Hello,

We sell survey equipment online to small firms that inspect gas pipelines and plants. We need a four-rotor inspection drone that finds methane from a distance with an aimed laser detector under its nose, and measures the air around it with a gas sampler on its roof. It is a premium product. We expect to sell 10,000 a year.

Ready to fly with both instruments it may weigh 8 kg at most, and it must then fly for 30 minutes. Payload is 2.7 kg in all, instruments included, of which the nose mount carries up to 9.3 N. If a battery fails in the air, the drone must still come home.

The detector must look all round, straight down and 20 degrees above level, with rotor vibration kept out of its aim. When parked it must hang 40 mm clear of the ground. Customers work in rain, so we need IP45. The drone must sense obstacles on all six sides and survive a 3 g landing at full load.

It travels by parcel and then by car, so it has to go into a case of 1,000 x 600 x 400 mm inside, propellers on, packed by one person without tools. Batteries ship separately. Most of our returns start with a battery put in wrongly or left loose, so neither may end in a flight. A damaged corner should be a spare part, not a new aircraft.

Our other instruments have M8 plugs to IEC 61076-2-104, with eight poles below and four on the roof. Service laptops use USB-C.

The maker produces moulded and cast housings for outdoor electronics. Its moulding presses stop at 150 MPa of injection pressure, and final assembly is by hand with screwdrivers.

Please send us a proposal.

Regards

---

**What the brief comes down to**

I budget 6.38 kg for the aircraft with batteries, 530 g for the detector and 300 g for the sampler: 7.21 kg ready to fly. With the full 2.7 kg payload it takes off at about 9 kg.

- Hover at 9 kg: 9 x 9.81 / 4 = 22 N a rotor.
- Manoeuvres: 50 N a rotor for seconds, 2.3 times the weight.
- Landing: 3 x 9 x 9.81 = 265 N, or 132 N a leg.

**Rotors, batteries and arms**

| Question | Chosen | Alternative | Why it loses |
|---|---|---|---|
| Propeller | 533 mm | 381 mm | Hover power rises as 1/diameter, by 1.4: 25 minutes instead of 35. A third pack would exceed 8 kg |
| Battery | two packs | one large pack | one fault drops the aircraft |
| Packing | folding arms | fixed arms | open, with its motors, the aircraft is 644 mm at its shorter side; the case is 600 wide |
| | | plug-off arms | power, data and aerial connectors in the rain, and four arms to mix up |
| Detector mount | on soft dampers | bolted to the frame | at 4,800 rpm the rotors shake the optics at 80 Hz |

Two 12-cell packs of 5.935 Ah give 11.9 Ah. Equipped hover takes about 16 A, so 80% of the charge lasts 0.59 h. One pack can carry the 16 A alone through its 30 A fuse.

**An arm that folds but flies stiff**

Peak thrust bends the joint with 50 N x 0.292 m = 14.6 N m. A hinge lug 7 mm thick and 9.5 mm across would see 1.5 kN or more. So a sleeve slides over the joint and screws onto an M27 x 2 thread, which draws it onto a cone. Cone and thread lie 39 mm apart and carry the same moment with about 370 N. The 4 mm pin only guides the fold, and its friction bushes hold a loose arm with 1 N m.

All arms fold through 116 degrees. The rear hinges lean 26 degrees, so the rear arms rise and pass over the front ones. The carbon tube is 22 x 20 mm. Where the hinge's spigot ends inside it, it sees 50 x 233 / 331 mm³ = 35 MPa.

**Drive and blades**

Each motor drives its propeller directly. At 130 rpm/V it gives 0.073 N m/A, and 4,800 rpm needs 37 V before losses; the packs give 45.6 V nominal.

| Axis | Needs | Has |
|---|---|---|
| Rotor, hover at 9 kg | 0.57 to 0.63 N m, estimated | 0.72 N m rated, 1.3 peak |
| Roll, tilt | 9.3 N hung 5 mm off axis: 0.047 N m | 0.05 N m rated, 0.11 peak |
| Pan | gravity turns it only when the aircraft banks; to be tested | the same motor |

The gimbal has little torque to spare, so a steel plate in the detector brings its centre of mass onto the tilt axis. Each blade pulls outward with about 800 N at full speed. A plate below the blades ties both blade screws together, so that they don't stand as cantilevers.

**Aiming the detector**

Pan, roll and tilt follow each other from the top, each with a small direct motor and two bearings; tilt has a third on its far side. The tilt axis is 115 mm above the ground, and the parts that roll sweep about 69 mm round the roll axis. A bayonet ring releases the gimbal by hand. Its wave washer holds the joint shut with (2.2 - 0.8) x 50 = 70 N, over seven times the 9.3 N that it carries. Two wire lanyards catch the gimbal if dampers tear.

**Batteries that go in one way**

Each pack has a rail on top and a guide below, and the bay has the opposite. Upside down, guide meets guide. One quarter-turn latch presses both packs onto rubber bumpers and onto a foam seal round each contact. A seal pushes with about 0.04 MPa x 350 mm² = 14 N and a pack's two bumpers with about 24 N, so each wing of the latch bears 38 N some 20 mm from its hub: 38 x 20 / 35 mm³ = 22 MPa in its rib. A magnet in the latch works a Hall switch through the wall. The rotors may start only when that switch pulls its line low, so a broken wire reads as open.

**Materials and processes at 10,000 a year**

| Pieces | Material | Process, and what it asks |
|---|---|---|
| Frame, motor pods, bases, bells, hubs, leg sockets | A380 | die-cast with draft; the arms stand square on the frame's 1.5-degree walls |
| Body shell, latch, pod caps, blades, gimbal arms | PA6-GF30 | moulded; gimbal arms split into half shells for a straight pull |
| Head, belly and detector covers | PC-ABS | moulded, 1.8 mm walls |
| Battery cases | PC-ABS V0 | moulded, then welded |
| Sampler box and lid | ASA | moulded |
| Hinge halves, leg plugs, gimbal joints, coupling | 6061-T6 | turned and milled, for true seats |
| Damper sheets | 5052-H32 | blanked and bent |
| Dampers, lead grommets, port cap | silicone | pressed in shut moulds |
| Flat gaskets, cell pads | foam | die-cut |

Bought parts include cells, wound stators, magnets, bearings, carbon tubes, cameras, optics, gas sensor and connectors.

**Wires through moving joints**

Each arm's power pair, data wires and aerial lead pass a 15 mm way in the hinge, with a loose coil in the tube for the fold. Gimbal wires run through hollow shafts and take the pan as twist along the arm. The lead across the dampers hangs in a slack loop.

**Assembly and service**

Boards go onto the frame first, then arms, tower, head, belly, damped mount, legs, sampler and propellers. Packs and latch come last. An arm is replaced whole: four screws at its root, and its plugs inside. Screwdrivers are enough only if arms, legs, gimbal, packs and housings arrive ready pressed, bonded and welded; who does that must be settled with the maker.

**Check against the brief**

| Target | Verdict |
|---|---|
| 8 kg ready to fly | not shown yet: the budget is 7.21 kg, but pieces and wire may bring it to about 7.6 kg; to be weighed |
| 30 minutes | about 35 calculated at 7.21 kg, and 35 x (7.21 / 7.6)^1.5 = 32 at 7.6 kg; to be tested |
| 2.7 kg payload | to be tested; hover torque is close to its rating. At 7.6 kg ready to fly, all 2.7 kg make 9.5 kg and ask up to 0.63 x 9.5 / 9 = 0.67 N m. A stator 9 mm tall, rated 0.65 N m, would fall short, so it is 10 mm tall: 0.65 x 10 / 9 = 0.72 N m |
| 9.3 N at the nose | 0.047 of 0.05 N m within 5 mm of balance, but bearing friction and wire twist must still be added; to be tested |
| Home after a battery failure | 16 A of a 30 A fuse, or 16 x (9.5 / 7.21)^1.5 = 24 A with full payload; to be tested |
| View | missed in part: the angles are met, with pan 320 degrees each way, 120 down and 30 up, but the legs hide parts of the view to the sides and aft, and the propellers cross it above level. Question to the buyer: may the pilot turn the aircraft to see past them? |
| Vibration kept out of the aim | to be tested |
| 40 mm ground clearance | to be tested: 77 mm with the detector level, and 115 - 69 = 46 mm if the unpowered gimbal comes to rest on its side, as it has no brake. Dampers and legs may give 6 mm of that under load, which leaves nothing to spare and must be worked out. Struts of 243 mm would leave only 28 mm, so they are 263 mm long, which adds 20 x cos 26.5° = 18 mm |
| IP45 | to be tested; a bead of non-setting sealant closes the pod and detector seams. Water could reach the battery contacts between tower and pack, so each contact has a foam seal round it, which the pack squeezes by about a quarter. Missed at the sampler: its 2.2 mm air slots admit the 1 mm wire of IP4X, so they need a water-repellent mesh with openings under 1 mm |
| Six-sided sensing | missed, and to be tested: one module a side, but the sampler hides the upward view from about 18 degrees ahead of vertical. The roof module must move behind the power button: 78 mm aft of the sampler lid's edge and about as far below it, it sees 45 degrees ahead. Its field of view must be checked against that, and its lead needs a new way past the button and the service port |
| 3 g landing | to be tested; if the feet slide, 2 mm frame walls beside the leg seats are estimated at 156 of 160 MPa at 9 kg on legs of 299 mm. At 9.5 kg on the present 319 mm they would see 156 x 9.5 / 9 x 319 / 299 = 176 MPa. So the side walls and the deck are 2.5 mm thick there, which leaves 176 x 2 / 2.5 = 141 MPa even if the stress falls only in step with the wall |
| Case, without tools | met: about 800 x 500 x 290 mm with legs and instruments off. The legs, 30 mm thick, go in the 110 mm above; gimbal (170 mm long) and sampler (109 mm) in the 200 mm beside it |
| Batteries ship separately | met: a quarter turn frees both |
| Wrong or loose battery | wrong way up is blocked; back to front, the contact's blades hold the pack 5 mm too far out for the latch; the start lock is to be tested with its firmware |
| Damaged corner as a spare | met, as a workshop repair: the gimbal mount and the belly come off to reach the plugs, and for a front arm the tower must be opened too |
| M8 and USB-C | M8 met: eight poles below, four on the roof. USB-C has its 15 x 9 mm opening in the roof, but its socket isn't in the model yet and must be placed |
| Injection pressure, 150 MPa | the long, thin yoke halves are estimated at 120; to be tested |
| Cost | not costed |

Some weak spots stay open. The hinge halves are cut from bar, 80,000 a year, which is dear. The hinge pin has no depth stop, so it needs a blind bore or a stop on the press. The motor leads are soldered under the drive board, which slows repair. The pan wires bend near their limit and need a life test.

The model that follows still has the roof module ahead of the power button. I can't release it until the module has moved, the sampler's slots have their mesh, the USB-C socket has its place and the buyer has agreed to turn the aircraft where legs or propellers hide the view.

design.py (build123d, millimetres) builds the pieces and their assembly, and ends with product, the parts list, where each made piece names the folder of its shop programs. Its other words: bodies: what moves as one, the first standing still; joins: how the copies of a body hold; joints: a tree, each at 0 in the pose drawn; stops: copies that meet at the end of a range; followers: pushed along until they touch; springs: their two ends; order: each copy with the way it comes from, and how far; show: about six seconds of the product at work; carries: the load of its use; yearly: how many are made in a year; spec: the ratings, loads, sizes and flows of such a product; drives: what moves each axis; tools: tool points with their payload; balances: it walks, flies, swims or balances; harnesses: wires and cables with their ends, holds and runs, cut to length. Part 1 of 4:

FILE: design.py
"""Folding inspection quadcopter with a gimballed laser methane detector and a gas sampler on its roof. The nose points to -y."""

import math

from build123d import *


WALL = 1.8  # mouldings
CORNER_R, RIB_ROOT_R = WALL / 2, 0.4  # inside corners between their walls, and at the roots of ribs
SHUT_OFF = 4  # lean of the faces on which a mould's cavity and core shut
CAST_WALL = 2
DRAFT = 1
CAST_DRAFT = 1.5
GLUE = 0.1  # bond line
PILOT, CLEAR = 1.75, 2.4  # holes for 2.2 mm thread-forming screws
DOWEL, DOWEL_TIGHT, DOWEL_FREE = 2, 1.98, 2.1  # a locating pin, the hole that it is pressed into, and the one that it finds


def sin(degrees):
    return math.sin(math.radians(degrees))


def cos(degrees):
    return math.cos(math.radians(degrees))


def tan(degrees):
    return math.tan(math.radians(degrees))


def polar(r, angle, x=0, y=0):
    return x + r * cos(angle), y + r * sin(angle)


def circle_of(count, r, start=0):
    return [polar(r, start + 360 * k / count) for k in range(count)]


def both_sides(*points):
    return [(side * x, y) for x, y in points for side in (1, -1)]


def symmetric(half):
    """Corners of the +x half, from front to rear, completed about x = 0."""
    return [*half, *[(-x, y, r) for x, y, r in reversed(half)]]


def oblong(x0, x1, y0, y1, r=0):
    return [(x0, y0, r), (x1, y0, r), (x1, y1, r), (x0, y1, r)]


def centred(width, length, r=0, x=0, y=0):
    return oblong(x - width / 2, x + width / 2, y - length / 2, y + length / 2, r)


# Arms: x runs outward from the folding joint
FRONT_ROTOR, REAR_ROTOR = (359, -289), (321, 289)
FRONT_SWEEP, REAR_SWEEP = -35, 36
FRONT_ARM, REAR_ARM = 292, 274  # folding joint to rotor axis
ARM_Z = 281
DIHEDRAL = CAST_DRAFT  # the arms stand square on the frame's drafted walls
ROOT_LENGTH, ROOT_D = 72, 27
ROOT_FLANGE_D, ROOT_FLANGE, ROOT_PILOT_D = 42, 3, 24
ROOT_SCREWS, ROOT_DOWEL = circle_of(4, 18, 45), (18, 0)
TUBE_D, TUBE_BORE = 22, 20
TUBE_END, TUBE_PEG = -21, -33  # from the rotor axis
BARREL_D, KNUCKLE_LENGTH = 28, 24
SPIGOT_LENGTH, SPIGOT_BORE, TUBE_NOTCH = 35, 17, 4
PIN_D, PIN_LENGTH, PIN_OFFSET = 4, 18, 8.5
LUG_R, LUG_WIDTH, LUG_RAMP, LUG_ROOT_R = 4.75, 7, 30, 5.5
BUSH_D, BUSH_FLANGE = 5.5, 0.75
FORK_GAP = LUG_WIDTH + 2 * BUSH_FLANGE + 0.1
WIREWAY_D, WIREWAY_OFFSET, WIREWAY_DEPTH = 15, -4, 17
FOLD, REAR_HINGE_LEAN = 116, 26  # the rear arms rise as they fold, and pass over the front ones
FORK_DEPTH = (BARREL_D / 2 - PIN_OFFSET) * tan(FOLD / 2)  # its floor stops the folded arm
LOCK_THREAD, LOCK_PITCH, LOCK_FROM, LOCK_CONE_D = 27, 2, 15, 30.2
SLEEVE_FROM, SLEEVE_TO, SLEEVE_D, SLEEVE_TRAVEL = -22, 28, 34, 36
SLEEVE_BORE = BARREL_D + 0.25  # passes a step between the barrels; its cone and thread take the bending
GROMMET_D, GROMMET_LENGTH, GROMMET_BORE = TUBE_BORE + 0.6, 5, 5.4

# Arm tips: origin where the tube's axis meets the rotor's
POD_PLAN = [(-24, -15, 5), (-14, -22, 12), (33, -22, 13), (33, 22, 13), (-14, 22, 12), (-24, 15, 5)]
POD_DEPTH, CAP_HEIGHT = 28, 15
CUFF_D, CUFF_END = 27, -42
POD_SCREWS = [(-34, 15), (-34, -15), (-2, 24), (-2, -24)]
DRIVE_PLAN = [(-20, -13, 2), (-12, -18.5, 6), (29, -18.5, 10), (29, 18.5, 10), (-12, 18.5, 6), (-20, 13, 2)]
DRIVE_SCREWS = [(-15.5, 0), (0, 15), (0, -15)]
DRIVE_Z, BOARD, DRIVE_SUPPLY, WIRE_HOLE = -21.5, 1.6, [(-1, 2.6), (-1, -2.6)], 1.9
HEAT_PADS, HEAT_SEAT = [(19.5, 11.5), (15.3, 0), (19.5, -11.5)], (9, 6.5)  # under the drive's transistors
HEAT_PAD, HEAT_GAP = 1.5, 1.2  # every thermal pad, free and fitted
LAMP_WIDTH, LAMP_HEIGHT, LAMP_PADS = 10, 10, [(-11.4, 15.5), (-9.6, 15.5)]
MAST_X, MAST_D, MAST_SCREWS = 16.5, 27, [(0, 9), (0, -9)]
POST_HEIGHT, POST_WAIST, POST_TIP_D = 70, (20, 20), 15
STAND_HEIGHT, PUCK_RIM_D, PUCK_D, PUCK_TOP_D, PUCK_HEIGHT = 18, 52, 45, 39, 37

# Rotor motors: z = 0 on the pod's underside
MOTOR_D, MOTOR_HEIGHT = 66, 25
MOTOR_SCREWS = circle_of(4, 15, 45)
MOTOR_PILOT_D = 19
STATOR_D, STATOR_BORE, STATOR_TOP, STATOR_HEIGHT, STATOR_SLOTS, STATOR_TOOTH = 60, 20, -7, 10, 24, 2.8
MAGNET_BORE, MAGNET_D, MAGNET_POLES = 60.6, 63, 28
SHAFT_D, BEARING_D, BEARING_WIDTH = 6, 15, 5  # bearing 696; the shaft is ground to h5 and slides in it, so that the wave washer can preload it
UPPER_BEARING, LOWER_BEARING = -6, -18
LEAD_X, LEAD_PITCH, LEAD_SLEEVE = 23.5, 4, 9
LEAD_PLAN, LEAD_WINDOW = centred(3, 2 * LEAD_PITCH + 3, 1.4), centred(6, 3 * LEAD_PITCH + 1, 2.5)
BELL_BOSS, BELL_TOP, BELL_LIP, SHAFT_COLLAR_D, MAGNET_LEDGE_D = -19, -20, -22.5, 8, 62.3
PRESS, RETAINER = 0.03, 0.03  # interference, and the play of a seat that is bonded with retaining compound
BEARING_SEAT = BEARING_D + RETAINER

# Propellers
PROPELLER_D, BLADE_PIVOT = 533, 20
HUB_SCREWS = [(0, 10), (0, -10)]
HUB_THICK, HUB_SEAT, BLADE_ROOT, BLADE_WASHER, HUB_PLATE, BLADE_PIN = 5, 4, 8, 1, 1.5, 5
BLADE_Z = -MOTOR_HEIGHT - HUB_THICK - HUB_SEAT - BLADE_WASHER - BLADE_ROOT / 2
# The heavy inner sections lie in the plane of the root, and the outer ones cone upward, so that their pull cancels the thrust's bending:
# 22 MPa at 4,800 rpm and 25 N a blade
BLADE_SECTIONS = [  # radius, chord, angle, thickness, land at the edges, leading edge ahead of and above the pivot
    (27, 16, 0, 5.4, 4, 8, 0), (36, 20, 9, 5.2, 3, 9.5, 1.4), (48, 33, 21, 4.6, 1.4, 13, 4.4), (64, 47, 25, 4.2, 0.9, 18, 7),
    (85, 50, 23, 3.8, 0.8, 19.5, 8), (115, 47, 19, 3.5, 0.8, 18.5, 9), (150, 41, 15, 3, 0.8, 16, 11), (190, 33, 12, 2.5, 0.8, 12.5, 13.6),
    (225, 26, 10, 2, 0.8, 9, 16.2), (250, 19, 9, 1.6, 0.8, 4.5, 18.2), (PROPELLER_D / 2, 8, 8.5, 1.2, 0.8, -4, 19),
]

# Frame and belly
FRAME_Z, DECK_Z = 258, 304
FRAME_HEIGHT = DECK_Z - FRAME_Z
FRAME_SIDE, FRAME_TAIL, SEAT_HALF, SEAT_WALL = 62, 112, 24, 5
LEG_WALL, LEG_WALL_LENGTH = 2.5, 88  # side walls and deck beside the leg seats
FRONT_SEAT = polar(-FRONT_ARM - ROOT_LENGTH, FRONT_SWEEP, *FRONT_ROTOR)
REAR_SEAT = polar(-REAR_ARM - ROOT_LENGTH, REAR_SWEEP, *REAR_ROTOR)
FRAME_HALF = [
    (*polar(SEAT_HALF, FRONT_SWEEP - 90, *FRONT_SEAT), 4), (*polar(SEAT_HALF + 1, FRONT_SWEEP + 90, *FRONT_SEAT), 4), (FRAME_SIDE, -44, 6),
    (FRAME_SIDE, REAR_SEAT[1] - (FRAME_SIDE - REAR_SEAT[0]) / tan(REAR_SWEEP), 8),
    (REAR_SEAT[0] - (FRAME_TAIL - REAR_SEAT[1]) * tan(REAR_SWEEP), FRAME_TAIL, 8),
]
RIM = -(ARM_Z - FRAME_Z) * tan(CAST_DRAFT)  # the plan holds at the arms' height; the rim lies this far outside it
NOSE_HALF, NOSE_Y, NOSE_HEIGHT, PILOT_CAMERA_Z, CAMERA_D = 25, -146, 32, 15, 14
RIM_PLAN = symmetric([(NOSE_HALF, NOSE_Y, 10), (NOSE_HALF, FRAME_HALF[0][1], 1.5), *FRAME_HALF])
GASKET, GASKET_GAP, GASKET_WIDTH = 3, 2, 3.2
BELLY_Z = FRAME_Z - GASKET_GAP
BELLY_SCREWS = both_sides((64, -58), (56.5, -24), (56.5, 50), (12, 106.5))
BELLY_PAN, BELLY_DEPTH = oblong(-38, 38, -46, 78, 14), 9
BELLY_EYES_Y, BELLY_LAMPS = 16, [(22, 16), (-22, 16)]
POWER_PLAN, POWER_SCREWS, POWER_Z = oblong(-50, 50, -50, 54, 3), [*both_sides((45.5, -4), (36, 49)), (0, -35)], 297
RECEIVER_Y, RECEIVER_SCREWS, RECEIVER_JACKS = 84, [(0, 73), (-8, 98)], both_sides((8, -14))
SHELL_SCREWS = both_sides((64, -58), (53, -8), (32, 64))
CABLE_SLOT = oblong(-31, 31, -93, -83, 3)
GIMBAL_PORT_AT, ROOF_PORT_AT, PORT_THREAD, PORT_FLANGE = (12, -60), (0, -10), 10, 2.5  # M8 panel sockets, IEC 61076-2-104

# Tower, spine and battery bays
SHELL_HEIGHT = 86
TOWER_FRONT, TOWER_BACK, TOWER_SIDE, SPINE_HALF, SPINE_END = -96, -50, 57, 13, 103
SHELL_PLAN = symmetric([(45, TOWER_FRONT, 8), (TOWER_SIDE, -85, 8), (TOWER_SIDE, TOWER_BACK, 4), (SPINE_HALF, TOWER_BACK, 1), (SPINE_HALF, SPINE_END, 4)])
BAY_FLOOR = symmetric([(69, -66, 4), (69, 70, 12), (44, 108, 10)])
TOWER_VENTS, TOWER_VENT_Y, TOWER_PORTS = range(20, 72, 7), -68, both_sides((37, 36))
HEAD_SCREWS = [*both_sides((44, -70)), (0, -57), (0, 72)]
HEAD_WAY = oblong(8, 32, -90, -72, 3)
PACK_X, PACK_Y, PACK_Z = 43, -47, 348
PACK_WIDTH, PACK_LENGTH, PACK_HEIGHT = 58, 159, 79
PACK_PLAN = symmetric([(PACK_WIDTH / 2, 0, 6), (PACK_WIDTH / 2, PACK_LENGTH, 10)])
SEAL, SEAL_GAP, SEAL_WIDTH, SEAL_LAND = 1.2, 0.8, 3.2, 0.8  # foam gaskets under and over the tower
RAIL_WIDTH, RAIL_HEIGHT, RAIL_PLAY, RAIL_RAMP = 1.4, 2.2, 0.3, 10
GUIDE_WIDTH, GUIDE_MOUTH, GUIDE_FLARE = 1.2, 14, 30
MANAGER_Y, CELLS_FROM, CELLS_TO, CELLS_WIDTH, CELLS_HEIGHT = 8, 20, 154.4, 49, 72
CELL_FOAM, EDGE_FOAM, FOAM_SQUEEZE = 3, 2, 0.3
BUMPER_D, BUMPER_HEIGHT, BUMPER_SQUEEZE, PACK_OVERTRAVEL, BUMPERS = 6.4, 4.5, 1.1, 1, both_sides((PACK_X, 19), (PACK_X, -19))
BUMPER_Y = PACK_Y + BUMPER_SQUEEZE - BUMPER_HEIGHT
CONTACT_WINDOW, CONTACT_SCREWS = (16, 10), [(0, 9), (0, -9)]
CONTACT_SEAL, CONTACT_SEAL_PLAN = 5.2, centred(21.6, 27.4, 2)
LATCH_Y, LATCH_PLAY, LATCH_HUB, LATCH_HALF, LATCH_RAMP, DOG_R, DOG_ANGLE, DOG_GAP = PACK_Y + PACK_LENGTH, 0.2, 5, 34, 1.2, 10, 45, 0.5
DETENT_R, PLUNGER_D, PLUNGER_LENGTH, PLUNGER_BALL, PLUNGER_STROKE = 8.4, 4, 7, 3, 1
LATCH_MAGNET_AT, LATCH_MAGNET_D, LATCH_MAGNET_LENGTH, DOG_HEIGHT = polar(DETENT_R, 180 + DOG_ANGLE), 3, 5, 3.5
HALL_WIDTH, HALL_LENGTH, HALL_THICK = 6, 10, 2.5
CORE_Y, CORE_Z, CORE_PLAN, CORE_SCREWS = -82.4, 349, centred(76, 62, 3), both_sides((19, -16), (19, 18))
PROCESSOR_HEIGHT = 2
SINK_HEIGHT, SINK_RAIL, SINK_BASE, SINK_DEPTH, SINK_SCREWS = 72, PROCESSOR_HEIGHT + HEAT_GAP, 6, 15, both_sides((19, 4))
FAN_SIZE, FAN_DEPTH, FAN_SCREWS = 30, 10, [(12, 12), (-12, -12)]

# Sensor head
HEAD_Z, TRAY_DEPTH, ROOF_HEIGHT, HEAD_LEAN = 403, 13, 15, 4
HEAD_FRONT, HEAD_BACK, HEAD_SIDE, HEAD_GATE_Y = -99, 98, 60, -70
HEAD_PLAN = symmetric([(49, HEAD_FRONT, 12), (65, -86, 11), (65, -58, 12), (HEAD_SIDE, -48, 10), (HEAD_SIDE, HEAD_BACK, 12)])
HEAD_EARS, EAR_WIDTH, EAR_DEPTH, EAR_HOLE = both_sides((67, -88)), 8, 7, 4
EYE_D, EYE_BASE, EYE_LENGTH = 12, 65, 4
EYES = [(-EYE_BASE / 2, 0), (0, 0), (EYE_BASE / 2, 0)]
ROOF_GASKET, ROOF_GAP, TRAY_PIP = 1.9, 1.5, 1.7
SIDE_EYES_Y, ROOF_EYES_Y = 8, 8
ROOF_SCREWS = both_sides((51, -68), (43, -38), (44, 76))
FLIGHT_PLAN, FLIGHT_SCREWS, FLIGHT_Z = oblong(-30, 30, -50, 64, 3), both_sides((25, -34), (25, 58)), 396.5
ROOF_LAMPS, LENS_D = [(17, 44), (-17, 44)], 12
BUTTON_AT, BUTTON_D, PORT_AT, PORT_SIZE = (0, 46), 10, (0, 29), (15, 9)
TETHER_LENGTH, TETHER_D = 24, 3
SWITCH_HEIGHT, SWITCH_GAP = 5.1, 0.5

# Roof sampler
SAMPLER_Y, SAMPLER_POSTS, SAMPLER_SEAT = -71, both_sides((46, -82), (46, -54)), 427
PLINTH_PLAN, PLINTH_HEIGHT, PLINTH_WALL, SAMPLER_PLATE = centred(52, 72, 7), 15, 2.4, 3
BOX_PLAN, BOX_HEIGHT, BOX_DRAFT, BOX_SCREWS = centred(74, 102, 8), 54, 2.5, both_sides((16, -12), (16, 26))
LID_PLAN, LID_HEIGHT, LID_SCREWS = centred(81, 109, 5), 8, both_sides((36.5, -50.5), (36.5, 50.5))
GRILLE_Z, GRILLE_SCREWS = -33, both_sides((17, 7), (17, -7))
SAMPLER_CABLE, CABLE_HOLE = [(0, 5)], 8

# Legs: z runs up the strut from the socket's mouth
SPLAY, LEG_Y = 26.5, 12
STRUT_D, STRUT_BORE, STRUT_LENGTH = 20, 18, 263
SKID_D, SKID_LENGTH, FOOT_D, FOOT_LENGTH = 14, 320, 24, 28
TEE_FLOOR, TEE_HEIGHT, TEE_HALF = 10, 40, 20
SOCKET_D, SOCKET_HEIGHT, SOCKET_CROSSING, SOCKET_FLANGE = 30, 49, 55, 4
SOCKET_SCREWS = both_sides((20, -14), (20, -32))
LEG_THREAD, LEG_PITCH, PLUG_COLLAR, PLUG_SEAT, PLUG_TOP, PLUG_D, LEG_PIN_Z = 26, 1.5, 9, 12, 26, 20, 23
LEG_LENGTH = TEE_FLOOR + STRUT_LENGTH - PLUG_COLLAR
SOCKET_TOP_Z = FOOT_D / 2 + (LEG_LENGTH + SOCKET_CROSSING) * cos(SPLAY)
SKID_X = FRAME_SIDE - (SOCKET_TOP_Z - ARM_Z) * tan(CAST_DRAFT) + (LEG_LENGTH + SOCKET_CROSSING) * sin(SPLAY)

# Damped mount and payload coupling
PAN_Y, BRACKET_Z, PLATE_Z, SHEET, BEND_R = -125, 252, 245, 2, 3
BRACKET_SCREWS = both_sides((18, -10), (18, 16))
DAMPER_R, DAMPER_Z, DAMPER_LEAN, DAMPER_LENGTH, DAMPER_NECK, DAMPER_EYE = 84, 219, 40, 20, 8, 16
DAMPER_BORE, LANYARD_D = 4.5, 0.8
BRACKET_HUB, BRACKET_ARM, PLATE_HUB, PLATE_ARM, MOUNT_WAY = 44, 16, 30, 11, 13
COUPLING_SCREWS, COUPLING_DOWEL = circle_of(3, 11.5, 60), (13.9, 2.7)
COUPLING_HEIGHT, COUPLING_D, COUPLING_NECK_D, COUPLING_NECK, CONTACT_D = 9, 38, 31.6, 2.8, 12
COUPLING_PILOT_D, COUPLING_PILOT = 20, 2
RING_D, RING_HEIGHT, RING_GROOVE_D, BAYONET_LUG, BAYONET_WIDTH = 50, 14, 45.4, 2.5, 13
RING_TURN, RING_FLOAT, RING_SPRING, RING_KEYHOLE_D, RING_SLOT = 60, 0.4, 0.8, 5.2, 3.5
RAMP_D, RAMP_FROM, RAMP_RUN, RAMP_RISE = 14, (23.6, 4.5), 11, 0.95  # under the leading flank of each bayonet lug
RELEASE_Z, RELEASE_D, RELEASE_WAIST_D, RELEASE_NECK_D, RELEASE_HEAD_D = -5.8, 4.5, 3.2, 2.6, 7
RELEASE_FLOOR, RELEASE_TAIL, RELEASE_WAIST, RELEASE_NECK, RELEASE_TOP, RELEASE_TRAVEL = 6.8, 12, (13, 17.1), (24.5, 27.6), 29.6, 2.3  # from the coupling's axis
GIMBAL_HEAD_HEIGHT, GIMBAL_HEAD_FLOOR = 19, -4

# Gimbal: three like joints, z from the stator's shoulder toward the rotor
JOINT_D, JOINT_LENGTH, JOINT_SPIGOT_D, JOINT_SPIGOT = 32, 17.5, 28, 5
JOINT_SHAFT_D, JOINT_SHAFT_BORE, JOINT_SHAFT_SINK_D, JOINT_BEARING_D, JOINT_BEARING, JOINT_BEARINGS = 6, 4, 4.8, 10, 3, (-0.5, 11)  # bearing MR106
JOINT_SEAT, JOINT_JOURNAL, JOINT_SHIM = JOINT_BEARING_D + RETAINER, JOINT_SHAFT_D - RETAINER, 0.3
JOINT_STATOR_D, JOINT_STATOR_BORE, JOINT_STATOR_Z, JOINT_TOOTH, JOINT_CUP_D, JOINT_FLOOR = 25, 13, 5, 1.8, 29.6, 15.5
JOINT_BOARD_D, JOINT_BOARD, JOINT_BOARD_SCREWS, JOINT_LEADS = 27, 1, both_sides((11.3, 0)), polar(10.5, 45)
JOINT_FLANGE, JOINT_MOUTH = 1, 1.5
STOP_R, STOP_PINS, STOP_DEPTH = 12.5, {"pan": [105], "roll": [105, 285], "tilt": [165, 345]}, 2.7  # every base has all four holes
COLLAR_Z, COLLAR_BORE, COLLAR_LUG_AT, COLLAR_LUG, COLLAR_TAB = (3.4, 4.7), 27.5, 120, 16, 2.5
PAN_RING_Z, PAN_RING_D, PAN_DOG, PAN_GATE_FLAT = (2.45, 3.25), 29.1, 25, 0.5
TILT_AHEAD = 16  # of the pan axis, through the detector's centre of mass
TILT_Z, PAN_HUB, ROLL_HUB, TILT_HUB, IDLER_HUB, TILT_DOWN = 115, 84.5, 86, 37, 48.5, 18
YOKE_HALF, YOKE_BACK = TILT_HUB + JOINT_LENGTH, ROLL_HUB - JOINT_LENGTH
LIMB_HALF, LIMB_WALL = 9, 1.6
PAN_ARM_PLAN = [(0, 72.5, 0), (67, 72.5, 8), (88, 33, 16), (88, 0, 0), (100, 0, 0), (100, 36, 26), (74, 83, 16), (0, 83, 0)]
YOKE_PLAN = [(56, -TILT_AHEAD, 0), (66, -TILT_AHEAD, 0), (66, 67, 20), (-66, 67, 20), (-66, -TILT_AHEAD, 0), (-56, -TILT_AHEAD, 0), (-56, 57, 10), (56, 57, 10)]
YOKE_SCREWS = [(61, 16), (38, 62)]
PAN_ARM_CLIP, PAN_ARM_SLANT, YOKE_CLIP, CLIP_EYE = (85, 51), 28.5, (-61, 30), 2.2

# Methane detector: z along the axis of its lens, from under the tilt axis
DETECTOR_PLAN = [(-31, -33, 27), (22, -33, 27), (48, 15, 14), (48, 38, 14), (-31, 38, 16)]
DETECTOR_FRONT, DETECTOR_BACK, TILT_ABOVE, WINDOW_D, OBJECTIVE_D = 45, 49, 5, 50, 53
OBJECTIVE_Z, OBJECTIVE_THICK, OBJECTIVE_EDGE, OBJECTIVE_FOCUS = DETECTOR_FRONT - 6, 8, 2, 71.6  # its flat back
SIGHT_AT, LASER_AT, LASER_D = (34, 22), (18.5, 29), 6
LASER_BODY_D, CONE_WALL, CONE_NECK_D, ANALYSER_Z, ANALYSER_COLLAR = 8, 1.3, 11, -42, 5
WEIGHT_PLAN, WEIGHT_THICK, WEIGHT_PEGS = centred(36, 30, 3, 4, 8), 3, [(-6, 8), (14, 8)]

# Electrics
PACK_VOLTS, GIMBAL_VOLTS = 52.8, 13.6
HEAD_LINK_X, ANTENNA_PLUG_X, FAN_PLUG, JOINT_BUS_X = 20, 24, (30, 20), -5  # sockets and wire pads, on their boards
PACK_LEADS = [(0, 7), (20, 2.5)]  # height and pitch of the power leads and of the cell taps
HOVER_AMPS = 16  # in all, as equipped; one pack bears it alone
ARM_AMPS, PHASE_AMPS = 7.8, 9.9  # into a drive and out of it at rated torque
GIMBAL_BUS = "+13V6 GND +13V6 GND GIMBAL_H GIMBAL_L USB8_P USB8_N"  # nets in the order of their pins
ROOF_BUS = "ROOF_24V GND ROOF_H ROOF_L"
CORE_LINK = "+24V GND CAN_H CAN_L USB6_P USB6_N USB8_P USB8_N GIMBAL_H GIMBAL_L BUTTON"
HEAD_LINK = "+24V GND CAN_H CAN_L " + " ".join(f"USB{n}_{wire}" for n in range(1, 6) for wire in "PN") + " BUTTON"

ADD, CUT, KEEP = Mode.ADD, Mode.SUBTRACT, Mode.INTERSECT
MIDDLE = [(0, 0)]
ALONG_X, FORWARD = Plane.YZ, Plane.XZ
REARWARD = Plane((0, 0, 0), (-1, 0, 0), (0, 1, 0))


# Sketches and features


def corner_arcs(corners, inset=0):
    """Start, middle and end of each corner's arc. Corners are (x, y, radius), counter-clockwise; inset moves the outline inward."""
    points, arcs = [Vector(x, y) for x, y, _ in corners], []
    for k, (_, _, radius) in enumerate(corners):
        before, after = (points[k] - points[k - 1]).normalized(), (points[(k + 1) % len(points)] - points[k]).normalized()
        half = math.atan2(before.cross(after).Z, before.dot(after)) / 2
        inward, convex = Vector(0, 0, 1).cross(before + after).normalized(), math.copysign(1, half)
        corner, r = points[k] + inward * (inset / math.cos(half)), radius and max(radius - convex * inset, 0.3)
        reach = r * abs(math.tan(half))
        arcs.append((corner - before * reach, corner + inward * (convex * (r / math.cos(half) - r)), corner + after * reach))
    return arcs


def outline(corners, inset=0):
    arcs, edges = corner_arcs(corners, inset), []
    for (start, middle, end), following in zip(arcs, arcs[1:] + arcs[:1]):
        if (end - start).length > 1e-6:
            edges.append(Edge.make_three_point_arc(start, middle, end))
        if (following[0] - end).length > 1e-6:
            edges.append(Edge.make_line(end, following[0]))
    return Face(Wire(edges))


def prism(corners, z0, z1, draft=0, inset=0, edge=0, on=Plane.XY):
    """The outline at z0, leaning in by draft toward z1, where its edge is rounded."""
    face, rise = outline(corners, inset), (0, 0, abs(z1 - z0))
    solid = Solid.extrude_taper(face, rise, draft) if draft else Solid.extrude(face, rise)
    if edge:
        solid = solid.fillet(edge, solid.edges().group_by(Axis.Z)[-1])
    return (solid if z1 > z0 else solid.mirror(Plane.XY)).moved(on.location * Pos(0, 0, z0))


def spun(profile, on=Plane.XY):
    """The profile's (diameter, z) points revolved about the plane's normal."""
    return Solid.revolve(Face(Wire.make_polygon([(d / 2, 0, z) for d, z in profile])), 360, Axis.Z).moved(on.location)


def pegs(points, d, z0, z1, draft=0, on=Plane.XY):
    """Rounds of diameter d at z0, which lean in by draft toward z1."""
    peg = spun([(0, z0), (d, z0), (d - 2 * abs(z1 - z0) * tan(draft), z1), (0, z1)])
    return [peg.moved(on.location * Pos(x, y)) for x, y in points]


def pad(*sizes, mode=ADD, **more):
    add(prism(*sizes, **more), mode=mode)


def pocket(*sizes, **more):
    add(prism(*sizes, **more), mode=CUT)


def turn(profile, on=Plane.XY, mode=ADD):
    add(spun(profile, on), mode=mode)


def bosses(*sizes, **more):
    add(pegs(*sizes, **more))


def holes(*sizes, **more):
    add(pegs(*sizes, **more), mode=CUT)


def drill(table):
    """Holes by mouth, diameter, depth and whether they are tapped."""
    add([pegs(MIDDLE, d, 0.5, -depth, on=Plane(mouth))[0] for mouth, d, depth, _ in table], mode=CUT)


def round_foot(part, z, r=CORNER_R):
    """Rounds the inside corner where a wall stands on the flange at z."""
    flange = part.faces().filter_by(Plane.XY).filter_by_position(Axis.Z, z - 0.01, z + 0.01)[0]
    fillet(flange.inner_wires()[0].edges(), r)


def ring(bore, d, z0, z1):
    return [(bore, z0), (d, z0), (d, z1), (bore, z1)]


def sector(bore, d, z0, z1, middle, angle):
    add(Solid.revolve(Face(Wire.make_polygon([(size / 2, 0, z) for size, z in ring(bore, d, z0, z1)])), angle, Axis.Z).rotate(Axis.Z, middle - angle / 2))


def ramped_rib(plan, z0, z1):
    """A rib along y on the face at z0, which rises to z1 from nothing at the end where its plan starts."""
    start, up = plan[0][1], math.copysign(1, z1 - z0)
    onward = math.copysign(RAIL_RAMP, sum(y - start for _, y, _ in plan))
    wedge = [(start, z0, 0), (start + 2 * onward, 2 * z1 - z0, 0), (start - onward, 2 * z1 - z0, 0), (start - onward, z0, 0)]
    add(prism(plan, z0 - up / 2, z1, DRAFT).cut(prism(wedge, -100, 100, on=ALONG_X)))


def lengthwise(plan, x, start, end):
    """A plan drawn from y = 0 onward, laid at x from start toward end."""
    onward = math.copysign(1, end - start)
    return [(x + onward * across, start + onward * along, 0) for across, along in plan]


def rail(x, start, end, z0, z1):
    half, length = RAIL_WIDTH / 2, abs(end - start)
    ramped_rib(lengthwise([(-half, 0), (half, 0), (half, length), (-half, length)], x, start, end), z0, z1)


def guide(x, start, end, z0, z1):
    """Two ribs that straddle a rail, with a funnel at their start."""
    throat = RAIL_WIDTH / 2 + RAIL_PLAY
    inner = [(throat, abs(end - start)), (throat, GUIDE_FLARE), (GUIDE_MOUTH / 2, 0)]
    rib = [(across + GUIDE_WIDTH, along) for across, along in reversed(inner)] + inner
    for plan in (rib, [(-across, along) for across, along in reversed(rib)]):
        ramped_rib(lengthwise(plan, x, start, end), z0, z1)


# Where the limbs stand


def arm_place(seat, sweep, side):
    return Pos(side * seat[0], seat[1], ARM_Z) * Rot(0, 0, sweep if side > 0 else 180 - sweep) * Rot(0, -DIHEDRAL, 0) * Pos(ROOT_LENGTH, 0, 0)


ARM_NAMES = ["front left", "front right", "rear left", "rear right"]  # as the pilot sees them
ARMS = [arm_place(seat, sweep, side) for seat, sweep in ((FRONT_SEAT, FRONT_SWEEP), (REAR_SEAT, REAR_SWEEP)) for side in (1, -1)]
ARM_LENGTHS = [FRONT_ARM, FRONT_ARM, REAR_ARM, REAR_ARM]
HINGE_ROLLS = [0, 180, 180 - REAR_HINGE_LEAN, REAR_HINGE_LEAN]
HINGES = [arm * Rot(roll, 0, 0) for arm, roll in zip(ARMS, HINGE_ROLLS)]
ROOT_SEATS = [hinge * ALONG_X.offset(-ROOT_LENGTH).location for hinge in HINGES]
PODS = [arm * Pos(length, 0, 0) for arm, length in zip(ARMS, ARM_LENGTHS)]
MASTS = [pod * Pos(MAST_X, 0, CAP_HEIGHT) for pod in PODS]
MOTORS = [pod * Pos(0, 0, -POD_DEPTH) for pod in PODS]
ROTOR_PHASES = [-45, -15, -50, 25]
ROTORS = [motor * Rot(0, 0, phase) for motor, phase in zip(MOTORS, ROTOR_PHASES)]
BLADES = [[rotor * Rot(0, 0, angle) * Pos(BLADE_PIVOT, 0, BLADE_Z) for angle in (0, 180)] for rotor in ROTORS]
TEES = [Pos(side * SKID_X, LEG_Y, FOOT_D / 2) * Rot(0, 0, 90 - 90 * side) * Rot(0, -SPLAY, 0) for side in (1, -1)]
SOCKETS = [tee * Pos(0, 0, LEG_LENGTH) for tee in TEES]
SOCKET_BACK = Plane((0, 0, SOCKET_CROSSING), (0, 1, 0), (cos(SPLAY - CAST_DRAFT), 0, -sin(SPLAY - CAST_DRAFT)))
PACKS = [Pos(side * PACK_X, PACK_Y, PACK_Z) for side in (1, -1)]
CONTACTS = [Pos(side * PACK_X, TOWER_BACK, DECK_Z) * Rot(DRAFT, 0, 0) * Pos(0, 0, PACK_Z - DECK_Z) * REARWARD.location for side in (1, -1)]
LATCH = Pos(0, LATCH_Y, PACK_Z) * REARWARD.location
LATCH_SEAT = LATCH * Pos(0, 0, -LATCH_PLAY)
PLUNGERS = [LATCH * Pos(x, y, -DOG_GAP) for x, y in circle_of(2, DETENT_R)]
LATCH_MAGNET = LATCH * Pos(*LATCH_MAGNET_AT, -DOG_HEIGHT)
LATCH_SENSOR = Pos(0, SPINE_END - WALL, DECK_Z) * Rot(DRAFT, 0, 0) * Pos(0, 0, PACK_Z - DECK_Z) * REARWARD.location * Pos(*LATCH_MAGNET_AT) * Rot(0, 180, 0)
CORE = Pos(0, CORE_Y, CORE_Z) * FORWARD.location
FAN = Pos(0, CORE_Y + SINK_DEPTH, CORE_Z) * REARWARD.location
OVER = Rot(0, 180, 0)
POWER = Pos(0, 0, POWER_Z) * OVER
PILOT_CAMERA = Pos(0, NOSE_Y + RIM, FRAME_Z) * Rot(-CAST_DRAFT, 0, 0) * Pos(0, 0, PILOT_CAMERA_Z) * FORWARD.location
HEAD_FACES = [Plane((x, y, 0), (-ny, nx, 0), (nx, ny, 0)) for x, y, nx, ny in ((0, HEAD_FRONT, 0, -1), (0, HEAD_BACK, 0, 1), (HEAD_SIDE, SIDE_EYES_Y, 1, 0), (-HEAD_SIDE, SIDE_EYES_Y, -1, 0))]
ROOF_Z, BELLY_FLOOR = HEAD_Z + ROOF_HEIGHT, BELLY_Z - BELLY_DEPTH + WALL
VISION = [
    *[Pos(0, 0, HEAD_Z) * face.offset(0.5 - EYE_LENGTH).location for face in HEAD_FACES],
    Pos(0, ROOF_EYES_Y, ROOF_Z - WALL), Pos(0, BELLY_EYES_Y, BELLY_FLOOR) * OVER * Rot(0, 0, 90),
]
LAMPS = [*[Pos(x, y, ROOF_Z - WALL) for x, y in ROOF_LAMPS], *[Pos(x, y, BELLY_FLOOR) * OVER for x, y in BELLY_LAMPS]]
GIMBAL_PORT, ROOF_PORT = Pos(*GIMBAL_PORT_AT, BELLY_Z - WALL) * OVER, Pos(*ROOF_PORT_AT, ROOF_Z)
SAMPLER = Pos(0, SAMPLER_Y, SAMPLER_SEAT + PLINTH_HEIGHT + BOX_HEIGHT)
GRILLE = Plane(Pos(0, BOX_PLAN[0][1]) * Rot(BOX_DRAFT, 0, 0) * Pos(0, 0, GRILLE_Z) * FORWARD.location)
DAMPERS = [Pos(0, PAN_Y, DAMPER_Z) * Rot(0, 0, 45 + 90 * k) * Pos(DAMPER_R, 0, 0) * Rot(0, DAMPER_LEAN, 0) for k in range(4)]
COUPLING = Pos(0, PAN_Y, PLATE_Z) * Rot(0, 0, -90)
GIMBAL_HEAD = COUPLING * Pos(0, 0, -COUPLING_HEIGHT)
RELEASE = COUPLING * Pos(0, 0, RELEASE_Z) * ALONG_X.location
GIMBAL = Pos(0, PAN_Y, TILT_Z)
TILT = GIMBAL * Pos(0, -TILT_AHEAD) * Rot(TILT_DOWN, 0, 0) * FORWARD.location
DETECTOR = TILT * Pos(0, -TILT_ABOVE)
JOINT_BASES = [
    GIMBAL * Plane((0, 0, PAN_HUB + JOINT_LENGTH), (0, 1, 0), (0, 0, -1)).location,
    GIMBAL * Plane((0, ROLL_HUB, 0), (0, 0, 1), (0, -1, 0)).location,
    TILT * Plane((-TILT_HUB, 0, 0), (0, 1, 0), (-1, 0, 0)).location,
]
JOINT_ROTORS = [base * Rot(0, 0, angle) for base, angle in zip(JOINT_BASES, (0, 90, 90 + TILT_DOWN))]
JOINT_BOARDS = [base * Pos(0, 0, -JOINT_SPIGOT) * OVER for base in JOINT_BASES]
CARRIER = GIMBAL * Plane((YOKE_HALF, -TILT_AHEAD, 0), (0, 1, 0), (1, 0, 0)).location
IDLER = TILT * ALONG_X.offset(IDLER_HUB).location
PAN_ARM_HUBS = [(Plane((0, PAN_HUB, 0), (1, 0, 0), (0, -1, 0)), 14), (Plane((ROLL_HUB, 0, 0), (0, -1, 0), (1, 0, 0)), 16)]
YOKE_HUBS = [(Plane((x, y, 0), (-ny, nx, 0), (nx, ny, 0)), 13.5) for x, y, nx, ny in ((0, YOKE_BACK, 0, -1), (-YOKE_HALF, -TILT_AHEAD, -1, 0), (YOKE_HALF, -TILT_AHEAD, 1, 0))]
DETECTOR_HUBS = [(Plane((-TILT_HUB, TILT_ABOVE, 0), (0, 1, 0), (1, 0, 0)), 14), (Plane((IDLER_HUB, TILT_ABOVE, 0), (0, 1, 0), (-1, 0, 0)), 24)]


# Body


def frame_body(inset=0):
    tray = prism(symmetric(FRAME_HALF), 0, FRAME_HEIGHT - inset, CAST_DRAFT, RIM + inset, 1)
    return tray.fuse(prism(oblong(-NOSE_HALF, NOSE_HALF, NOSE_Y, -80, 10), 0, NOSE_HEIGHT - inset, CAST_DRAFT, RIM + inset, 7 - inset))


def frame_casting():
    """A tray, open below, that joins arms, legs, tower and gimbal mount. Its inside is lined with thicker walls at the seats of arms and legs"""
    ceiling, seat = FRAME_HEIGHT - 1.5, SEAT_WALL - RIM
    with BuildPart() as lining:
        for side in (1, -1):
            for (x, y), sweep, half in ((FRONT_SEAT, FRONT_SWEEP, 27), (REAR_SEAT, REAR_SWEEP, 22), ((FRAME_SIDE, LEG_Y), 0, 25)):
                with Locations(Pos(side * x, y) * Rot(0, 0, sweep if side > 0 else 180 - sweep)):
                    pad(oblong(-seat, 6, -half, half, 2), ceiling, 0, CAST_DRAFT)
        band = prism(centred(150, LEG_WALL_LENGTH, 0, 0, LEG_Y), FRAME_HEIGHT, 0, CAST_DRAFT)
        inside = centred(2 * (FRAME_SIDE - RIM - LEG_WALL), LEG_WALL_LENGTH + 32, 0, 0, LEG_Y)
        add(band.cut(prism(inside, 0, FRAME_HEIGHT - LEG_WALL, CAST_DRAFT, edge=2)))
        for (x, y), toward in zip(BELLY_SCREWS, (0, 180, 0, 180, 0, 180, 90, 90)):
            with Locations(Pos(x, y) * Rot(0, 0, toward)):
                pad(oblong(-3.1, 10, -3.1, 3.1, 3), ceiling, 0, DRAFT)
        for x, y in BRACKET_SCREWS:
            with Locations(Pos(x, PAN_Y + y) * Rot(0, 0, 0 if x > 0 else 180)):
                pad(oblong(-3.5, 12, -3.5, 3.5, 3.4), NOSE_HEIGHT - 1.5, 0, DRAFT)
        add(frame_body(CAST_WALL / 2), mode=KEEP)
    with BuildPart() as frame:
        add(frame_body())
        add(frame_body(CAST_WALL), mode=CUT)
        add(lining.part)
        bosses(BELLY_SCREWS, 4.3, 0, -GASKET_GAP, 3)
        bracket_screws = [(x, PAN_Y + y) for x, y in BRACKET_SCREWS]
        bosses(bracket_screws, 5.7, 0, BRACKET_Z + SHEET - FRAME_Z, 3)
        bosses(POWER_SCREWS + RECEIVER_SCREWS, 6, ceiling, POWER_Z - FRAME_Z, 3)
        bosses(SHELL_SCREWS[2:], 7, ceiling, FRAME_HEIGHT - 6.2, 3)
        pocket(CABLE_SLOT, FRAME_HEIGHT - 3, FRAME_HEIGHT + 1, 4)
        for x, y in both_sides((PACK_X, TOWER_BACK - 6.5)):
            pocket(centred(17, 10, 3, x, y), FRAME_HEIGHT - 3, FRAME_HEIGHT + 1, 4)
    return frame.part


FRAME_HOLES = [(Pos(0, 0, -FRAME_Z) * place, d, depth, tapped) for place, d, depth, tapped in [  # mouth, diameter, depth, tapped
    *[(seat, ROOT_PILOT_D, SEAT_WALL + 0.5, False) for seat in ROOT_SEATS],
    *[(seat * Pos(*ROOT_DOWEL), DOWEL_FREE, SEAT_WALL + 0.5, False) for seat in ROOT_SEATS],
    (PILOT_CAMERA, CAMERA_D, CAST_WALL + 0.5, False),
    *[(Pos(x, CORE_Y + y, DECK_Z), 3.4, CAST_WALL + 0.5, False) for x, y in SINK_SCREWS],
    *[(seat * Pos(x, y), 3, SEAT_WALL + 2, True) for seat in ROOT_SEATS for x, y in ROOT_SCREWS],
    *[(socket * SOCKET_BACK.location * Pos(x, y), 3, SEAT_WALL + 2, True) for socket in SOCKETS for x, y in SOCKET_SCREWS],
    *[(Pos(x, y, DECK_Z), 3, 8.5, True) for x, y in SHELL_SCREWS],
    *[(Pos(x, PAN_Y + y, BRACKET_Z + SHEET) * OVER, 3, 7.5, True) for x, y in BRACKET_SCREWS],
    *[(Pos(x, y, BELLY_Z) * OVER, 2, 5.5, True) for x, y in BELLY_SCREWS],
    *[(Pos(x, y, POWER_Z) * OVER, 2.5, 9, True) for x, y in POWER_SCREWS + RECEIVER_SCREWS],
]]


def make_frame():
    with BuildPart() as frame:
        add(frame_casting())
        drill(FRAME_HOLES)
    return frame.part


def belly_body(inset=0):
    return prism(BELLY_PAN, 0, inset - BELLY_DEPTH, 25, inset, 4 - inset)


def make_belly_cover():
    with BuildPart() as cover:
        pad(RIM_PLAN, 0, -WALL, 5, RIM)
        add(belly_body())
        round_foot(cover, -WALL)
        add(belly_body(WALL), mode=CUT)
        holes(BELLY_SCREWS, CLEAR, 0, -WALL)
        posts, bracket = [(x, PAN_Y + y) for x, y in BRACKET_SCREWS], BRACKET_Z + SHEET - BELLY_Z
        bosses(posts, 10, -1, bracket)  # the gimbal bracket presses the nose onto the gasket
        holes(posts, 6.4, 0, bracket)
        holes([GIMBAL_PORT_AT], PORT_THREAD + 0.2, 0, -WALL)
        floor = (WALL - BELLY_DEPTH, -BELLY_DEPTH)
        holes([(0, BELLY_EYES_Y + x) for x, _ in EYES], EYE_D + 2 * GLUE, *floor)
        holes(BELLY_LAMPS, LENS_D + 2 * GLUE, *floor)
    return cover.part


def make_belly_gasket():
    with BuildPart() as gasket:
        pad(RIM_PLAN, 0, GASKET, inset=RIM)
        pocket(RIM_PLAN, 0, GASKET, inset=RIM + GASKET_WIDTH)
    return gasket.part


def shell_body(inset=0, edge=0):
    return prism(SHELL_PLAN, 0, SHELL_HEIGHT - inset, DRAFT, inset, edge)


def latch_dog(middle, root):
    """One of the sectors, two on the latch and two on the shell, that end the latch's quarter turn."""
    first, last = middle - DOG_ANGLE / 2, middle + DOG_ANGLE / 2
    return [(*polar(r, angle), 0.5) for r, angle in ((root, first), (DOG_R, first), (DOG_R, last), (root, last))]


def make_body_shell():
    """Nose tower, spine and the floors of the two battery bays."""
    bays, ledge = Plane(Pos(0, 0, PACK_Z - DECK_Z) * REARWARD.location), PACK_Z - PACK_HEIGHT / 2 - DECK_Z
    dogs, plungers, seat = LATCH_Y - DOG_GAP, circle_of(2, DETENT_R), BUMPER_D + 3.6
    with BuildPart() as shell:
        add(shell_body())
        pad(BAY_FLOOR, 0, WALL, DRAFT)
        foot = outline(SHELL_PLAN).moved(Pos(0, 0, WALL))
        fillet([edge for edge in shell.edges().filter_by(Plane.XY) if foot.is_inside(edge @ 0.5)], CORNER_R)
        for x in (PACK_X, -PACK_X):
            rail(x, 100, -42, WALL, WALL + RAIL_HEIGHT)
            pad(oblong(x - seat / 2, x + seat / 2, TOWER_BACK - 1.5, PACK_Y - PACK_OVERTRAVEL), PACK_Z - DECK_Z + BUMPERS[-1][1], 1, -0.5, -0.05)
            for offset in (-19, 19):
                rail(x + offset, 76, -42, WALL, ledge)
        bosses(BUMPERS, seat, TOWER_BACK - 2, PACK_Y - PACK_OVERTRAVEL, DRAFT, bays)  # their rims stop a pack short of its connector
        holes(BUMPERS, BUMPER_D + 1, BUMPER_Y, PACK_Y, -DRAFT, bays)
        bosses(MIDDLE, 9.4, SPINE_END - 2, LATCH_Y - LATCH_PLAY, DRAFT, bays)
        for angle in (0, 180):
            pad(latch_dog(angle, 3.5), SPINE_END - 2, dogs, DRAFT, (SPINE_END - 2 - LATCH_Y) * tan(DRAFT), on=bays)
        bosses(plungers, PLUNGER_D + 2.2, dogs, SPINE_END - 3, -0.5, bays)
        add(shell_body(WALL, CORNER_R), mode=CUT)
        pocket(SHELL_PLAN, 0, SEAL_GAP, DRAFT, SEAL_LAND)
        bosses(HEAD_SCREWS, 6.4, SHELL_HEIGHT - 1, SHELL_HEIGHT - 9, DRAFT)
        holes(HEAD_SCREWS, 2.3, SHELL_HEIGHT, SHELL_HEIGHT - 9)
        pocket(HEAD_WAY, SHELL_HEIGHT, SHELL_HEIGHT - WALL)
        pocket(HEAD_WAY, SHELL_HEIGHT, SHELL_HEIGHT - SEAL_GAP, DRAFT, -SEAL_WIDTH - 0.2)
        holes(SHELL_SCREWS, 3.4, 0, WALL)
        holes(MIDDLE, 4, LATCH_Y, SPINE_END - 4, on=bays)
        holes(plungers, PLUNGER_D + GLUE, dogs, dogs - PLUNGER_LENGTH, on=bays)
        for contact in CONTACTS:
            face = Plane(Pos(0, 0, -DECK_Z) * contact)
            pocket(centred(*CONTACT_WINDOW, 1), 1, -WALL - 0.2, inset=-0.3, on=face)
            holes(CONTACT_SCREWS, CLEAR, 1, -WALL - 0.2, on=face)
        for z in TOWER_VENTS:
            pocket(centred(20, 2.5, 1.2, TOWER_VENT_Y, z), -TOWER_SIDE, TOWER_SIDE, on=ALONG_X)
        holes(TOWER_PORTS, 4, -TOWER_FRONT, -TOWER_FRONT - 4, on=FORWARD)
    return shell.part


def foam_pad(plan, thickness, inset=0, window=None):
    """Die-cut, with adhesive on one side; window: how far inside the plan it is open"""
    with BuildPart() as foam:
        pad(plan, 0, thickness, inset=inset)
        if window is not None:
            pocket(plan, 0, thickness, inset=window)
    return foam.part


DECK_GASKET, NECK_GASKET = (SHELL_PLAN, SEAL, SEAL_LAND + 0.1, SEAL_LAND + 0.1 + SEAL_WIDTH), (HEAD_WAY, SEAL, -SEAL_WIDTH, 0)


def make_deck_gasket():
    return foam_pad(*DECK_GASKET)


def make_neck_gasket():
    return foam_pad(*NECK_GASKET)


def make_contact_seal():
    """Keeps rain from a battery contact and its screws; the pack squeezes it by about a quarter."""
    with BuildPart() as seal:
        pad(CONTACT_SEAL_PLAN, 0, CONTACT_SEAL)
        pocket(centred(*CONTACT_WINDOW, 1), 0, CONTACT_SEAL, inset=-0.4)
        pocket(centred(5, 23, 2.4), 0, CONTACT_SEAL)
    return seal.part


def head_body(side, inset=0):
    height, edge = (ROOF_HEIGHT, 8) if side > 0 else (TRAY_DEPTH, 4)
    return prism(HEAD_PLAN, 0, side * (height - inset), HEAD_LEAN, inset, edge - inset)


def head_eyes(d=EYE_D + 2 * GLUE):
    return [eye for face in HEAD_FACES for eye in pegs(EYES, d, 1, -EYE_LENGTH, on=face)]


def head_ribs(side, depth):
    """Tie each screw boss to the side wall, so that the screws load the gasket and not the skins"""
    return [prism(oblong(*sorted((x, 2 * x)), y - 0.5, y + 0.5), 0, side * depth, -0.5) & head_body(side, WALL / 2) for x, y in ROOF_SCREWS]


def make_head_tray():
    floor = WALL - TRAY_DEPTH
    with BuildPart() as tray:
        add(head_body(-1))
        for x, y in HEAD_EARS:
            pad(centred(3 * EAR_WIDTH, EAR_WIDTH, 3.5, x - math.copysign(EAR_WIDTH, x), y), 0, -EAR_DEPTH, HEAD_LEAN)
        holes(HEAD_EARS, EAR_HOLE, -EAR_DEPTH, 0, DRAFT)
        add(head_body(-1, WALL), mode=CUT)
        add(head_ribs(-1, TRAY_DEPTH))
        add(head_eyes(), mode=CUT)
        for x in (PACK_X, -PACK_X):
            guide(x, 84, -42, -TRAY_DEPTH, -TRAY_DEPTH - RAIL_HEIGHT)
        bosses(ROOF_SCREWS, 5.2, floor - 1, 0, DRAFT)
        holes(ROOF_SCREWS, PILOT, 0, -7)
        seat = FLIGHT_Z - 1.5 - HEAD_Z
        bosses(FLIGHT_SCREWS, 5.6, floor - 1, seat, DRAFT)
        bosses(FLIGHT_SCREWS, 4.6, floor - 1, -TRAY_DEPTH - TRAY_PIP, DRAFT)  # keep the screw holes closed to rain
        holes(FLIGHT_SCREWS, PILOT, seat, -TRAY_DEPTH - TRAY_PIP + 1.2)
        holes(HEAD_SCREWS, 3.2, floor, -TRAY_DEPTH)
        pocket(HEAD_WAY, floor, -TRAY_DEPTH)
    return tray.part


def gasket_strip(height, lean, outer, inner):
    with BuildPart() as strip:
        pad(HEAD_PLAN, 0, height)
        add(head_eyes(EYE_D + 2 * height))
        pad(HEAD_PLAN, 0, EYE_D, lean, outer, mode=KEEP)
        pocket(HEAD_PLAN, 0, EYE_D, lean, inner)
    return strip.part


def make_roof_gasket():
    """Lies on the tray's rim and arches over the lenses. The roof folds its thin lip over, which takes 60 N in all"""
    foot, lip = gasket_strip(0.6, HEAD_LEAN, 0.3, WALL - 0.2), gasket_strip(ROOF_GASKET, 0, 0.9, 1.4)
    with BuildPart() as gasket:
        add([foot, lip])
        add(head_eyes(EYE_D), mode=CUT)
    return gasket.part

def make_roof_cover():
    ceiling, seat = ROOF_HEIGHT - WALL, SAMPLER_SEAT - HEAD_Z
    with BuildPart() as roof:
        add(head_body(1))
        bosses(SAMPLER_POSTS, 8, seat, ceiling - 1, -2)
        pad(centred(1.2, 10, 0.5, HEAD_PLAN[1][0] - 0.6, HEAD_GATE_Y), 0.5, 2.6)  # land for the gate
        add(head_body(1, WALL), mode=CUT)
        add(head_ribs(1, ROOF_HEIGHT))
        add(head_eyes(EYE_D + 2 * ROOF_GAP), mode=CUT)
        pocket(HEAD_PLAN, 0, ROOF_GAP, inset=-1)
        bosses(ROOF_SCREWS, 8, 0, ceiling + 0.5, -DRAFT)
        holes(ROOF_SCREWS, 4.8, WALL, ROOF_HEIGHT, -DRAFT)
        holes(ROOF_SCREWS, CLEAR, 0, WALL)
        holes(SAMPLER_POSTS, 4, seat, ROOF_HEIGHT)
        holes([(x, ROOF_EYES_Y) for x, _ in EYES], EYE_D + 2 * GLUE, ceiling, ROOF_HEIGHT)
        holes(ROOF_LAMPS, LENS_D + 2 * GLUE, ceiling, ROOF_HEIGHT)
        holes([BUTTON_AT], BUTTON_D, ceiling, ROOF_HEIGHT)
        holes([ROOF_PORT_AT], PORT_THREAD + 0.2, ceiling, ROOF_HEIGHT)
        holes([(TETHER_LENGTH, PORT_AT[1])], TETHER_D, ceiling, ROOF_HEIGHT)
        pocket(centred(*PORT_SIZE, 3, *PORT_AT), ceiling, ROOF_HEIGHT)
    return roof.part


def make_beacon_lens():
    with BuildPart() as lens:
        turn([(9, -1.2), (16, -1.2), (15.9, 0), (LENS_D, 0), (LENS_D - 0.2, 4), (9, 6), (0, 6.6), (0, 5.1), (7.4, 4.5), (8.8, 3.4)])
    return lens.part


def make_power_button():
    """A dome, buttoned into the roof, whose stem reaches the switch on the flight board"""
    reach = FLIGHT_Z + BOARD + SWITCH_HEIGHT + SWITCH_GAP - (ROOF_Z - WALL)
    with BuildPart() as button:
        turn([
            (0, reach), (3.6, reach), (4, 2.1), (7.8, 2.1), (8, -1), (14, -1), (14, 0), (BUTTON_D + 0.3, 0),
            (BUTTON_D + 0.3, WALL), (BUTTON_D + 1.1, WALL + 0.2), (BUTTON_D + 1, 2.6), (8.6, 3.1), (0, 3.2),
        ])
    return button.part


def make_port_cap():
    """Closes the USB-C service port; it is peeled out by its tab, and stays on its tether"""
    with BuildPart() as cap:
        pad(centred(*PORT_SIZE, 3), 0, 1.4, 10, -2)
        pad(centred(2.6, 8, 1, -PORT_SIZE[0] / 2 - 1.2), 0, 7, 3, edge=0.5)
        pad(oblong(PORT_SIZE[0] / 2, TETHER_LENGTH, -1.5, 1.5), 0, 1, 3)
        with Locations((TETHER_LENGTH, 0)):
            turn([(0, 1.4), (5.5, 1.4), (6, 0), (TETHER_D + 0.2, 0), (TETHER_D + 0.2, -WALL), (TETHER_D + 0.9, -WALL - 0.3), (TETHER_D - 0.6, -4), (0, -4)])
        pad(centred(*PORT_SIZE, 3), 0, -3, inset=-0.2)
        pad(centred(*PORT_SIZE, 3), -WALL - 0.1, -3, 30, -0.5)
        pocket(centred(*PORT_SIZE, 3), -3, 0, 2, 1.4)
    return cap.part


def sink_section():
    """Two rails for the core board, a base and fins; the two stout fins take the fan's screws."""
    fins = [(21.3, 1.4), (12, 5), (4.8, 1.4)]
    half = [(16, SINK_RAIL), (16, 0), (22, 0), (22, SINK_DEPTH), (20.6, SINK_DEPTH), (20.6, SINK_BASE + 1.5), (14.5, SINK_BASE + 1.5), (14.5, SINK_DEPTH)]
    for (x, width), (next_x, next_width) in zip(fins[1:], [*fins[2:], (0, 1.4)]):
        half += [(x - width / 2, SINK_DEPTH), (x - width / 2, SINK_BASE), (next_x + next_width / 2, SINK_BASE), (next_x + next_width / 2, SINK_DEPTH)]
    return symmetric([(x, y, 0) for x, y in half])


SINK_HOLES = [  # mouth, diameter, depth, tapped
    *[(Pos(x, y) * OVER, 3, 8, True) for x, y in SINK_SCREWS],
    *[(Pos(x, 0, CORE_Z - DECK_Z + z) * FORWARD.location, 2, 4.8, True) for x, z in CORE_SCREWS],
    *[(Pos(0, SINK_DEPTH, CORE_Z - DECK_Z) * REARWARD.location * Pos(x, y), 2.5, 7.5, True) for x, y in FAN_SCREWS],
]


def make_heat_sink():
    """Stands on the deck and carries the core board and the fan"""
    with BuildPart() as sink:
        extrude(outline(sink_section()), SINK_HEIGHT)
        drill(SINK_HOLES)
    return sink.part


def pack_body(inset=0):
    return prism(PACK_PLAN, 0, PACK_HEIGHT / 2 - inset, DRAFT, inset, 4 - inset)


def pack_window():
    """Half of the connector's window"""
    height = CONTACT_WINDOW[1] / 2 + GLUE
    return prism(centred(CONTACT_WINDOW[0] + 2 * GLUE, 8), 0, height, SHUT_OFF, -height * tan(SHUT_OFF))


def pack_half():
    """Half of a pack's case: the tongue along one side is welded into the step along the other."""
    floor, rib = PACK_HEIGHT / 2 - WALL, 1.3
    with BuildPart() as tongue:
        pad(PACK_PLAN, 0, -1, 3, WALL / 2 + 0.05)
        pocket(PACK_PLAN, 0, -1, inset=WALL)
        pad(oblong(CONTACT_WINDOW[0] / 2 + 3, PACK_WIDTH, -1, PACK_LENGTH), 0, -1, mode=KEEP)
    with BuildPart() as step:
        pad(PACK_PLAN, 0, 1.1, DRAFT, WALL / 2)
        pad(oblong(-PACK_WIDTH, -CONTACT_WINDOW[0] / 2 - 2.5, -1, PACK_LENGTH), 0, 1.1, mode=KEEP)
    with BuildPart() as ribs:  # a slot for the management board, and a sill before the cells
        for y, height in ((MANAGER_Y - 2 * GLUE - rib, 6), (MANAGER_Y + BOARD + GLUE, 6), (CELLS_FROM - CELL_FOAM + FOAM_SQUEEZE - rib, 13)):
            pad(oblong(-PACK_WIDTH, PACK_WIDTH, y, y + rib), floor - height, floor + 1, -0.5)
        add(pack_body(WALL / 2), mode=KEEP)
    with BuildPart() as half:
        add(pack_body())
        for y in range(60, 141, 26):  # grip ribs
            pad(centred(PACK_WIDTH + 1.2, 7, 1.5, 0, y), 0, 32, DRAFT)
        add(pack_body(WALL), mode=CUT)
        add(ribs.part)
        fillet(half.edges(Select.NEW).filter_by(lambda root: root.length > 2 * rib), RIB_ROOT_R)
        add(pack_window(), mode=CUT)
        add(tongue.part)
        add(step.part, mode=CUT)
    return half.part


PACK_RIB = (0, 5, PACK_LENGTH - 6, PACK_HEIGHT / 2, PACK_HEIGHT / 2 + RAIL_HEIGHT)


def make_battery_shell():
    """The lower half. Its guide finds the rail of the bay's floor; upside down it runs into the head tray's guide."""
    half = pack_half()
    with BuildPart() as shell:
        add(half)
        guide(*PACK_RIB)
    return shell.part


def make_battery_cover():
    """The upper half, whose rail runs in the head tray's guide."""
    half = pack_half()
    with BuildPart() as cover:
        add(half)
        rail(*PACK_RIB)
    return cover.part


CELLS_LENGTH = CELLS_TO - CELLS_FROM
SIDE_PAD, EDGE_PAD = (centred(CELLS_LENGTH - 10, CELLS_HEIGHT - 4, 3), CELL_FOAM), (centred(CELLS_WIDTH - 1, CELLS_LENGTH - 6, 3), EDGE_FOAM)
END_PAD = (centred(CELLS_WIDTH - 7, CELLS_HEIGHT - 2, 8), CELL_FOAM, 0, 6)


def make_side_pad():
    """Leaves the pouches 6% of their thickness to swell."""
    return foam_pad(*SIDE_PAD)


def make_edge_pad():
    return foam_pad(*EDGE_PAD)


def make_end_pad():
    return foam_pad(*END_PAD)


LATCH_PLAN = [(-LATCH_HALF, -7, 5), (0, -13, 25), (LATCH_HALF, -7, 5), (LATCH_HALF, 7, 5), (0, 13, 25), (-LATCH_HALF, 7, 5)]
DIMPLE = PLUNGER_BALL / 2 / sin(45) - PLUNGER_BALL / 2 + PLUNGER_STROKE - DOG_GAP
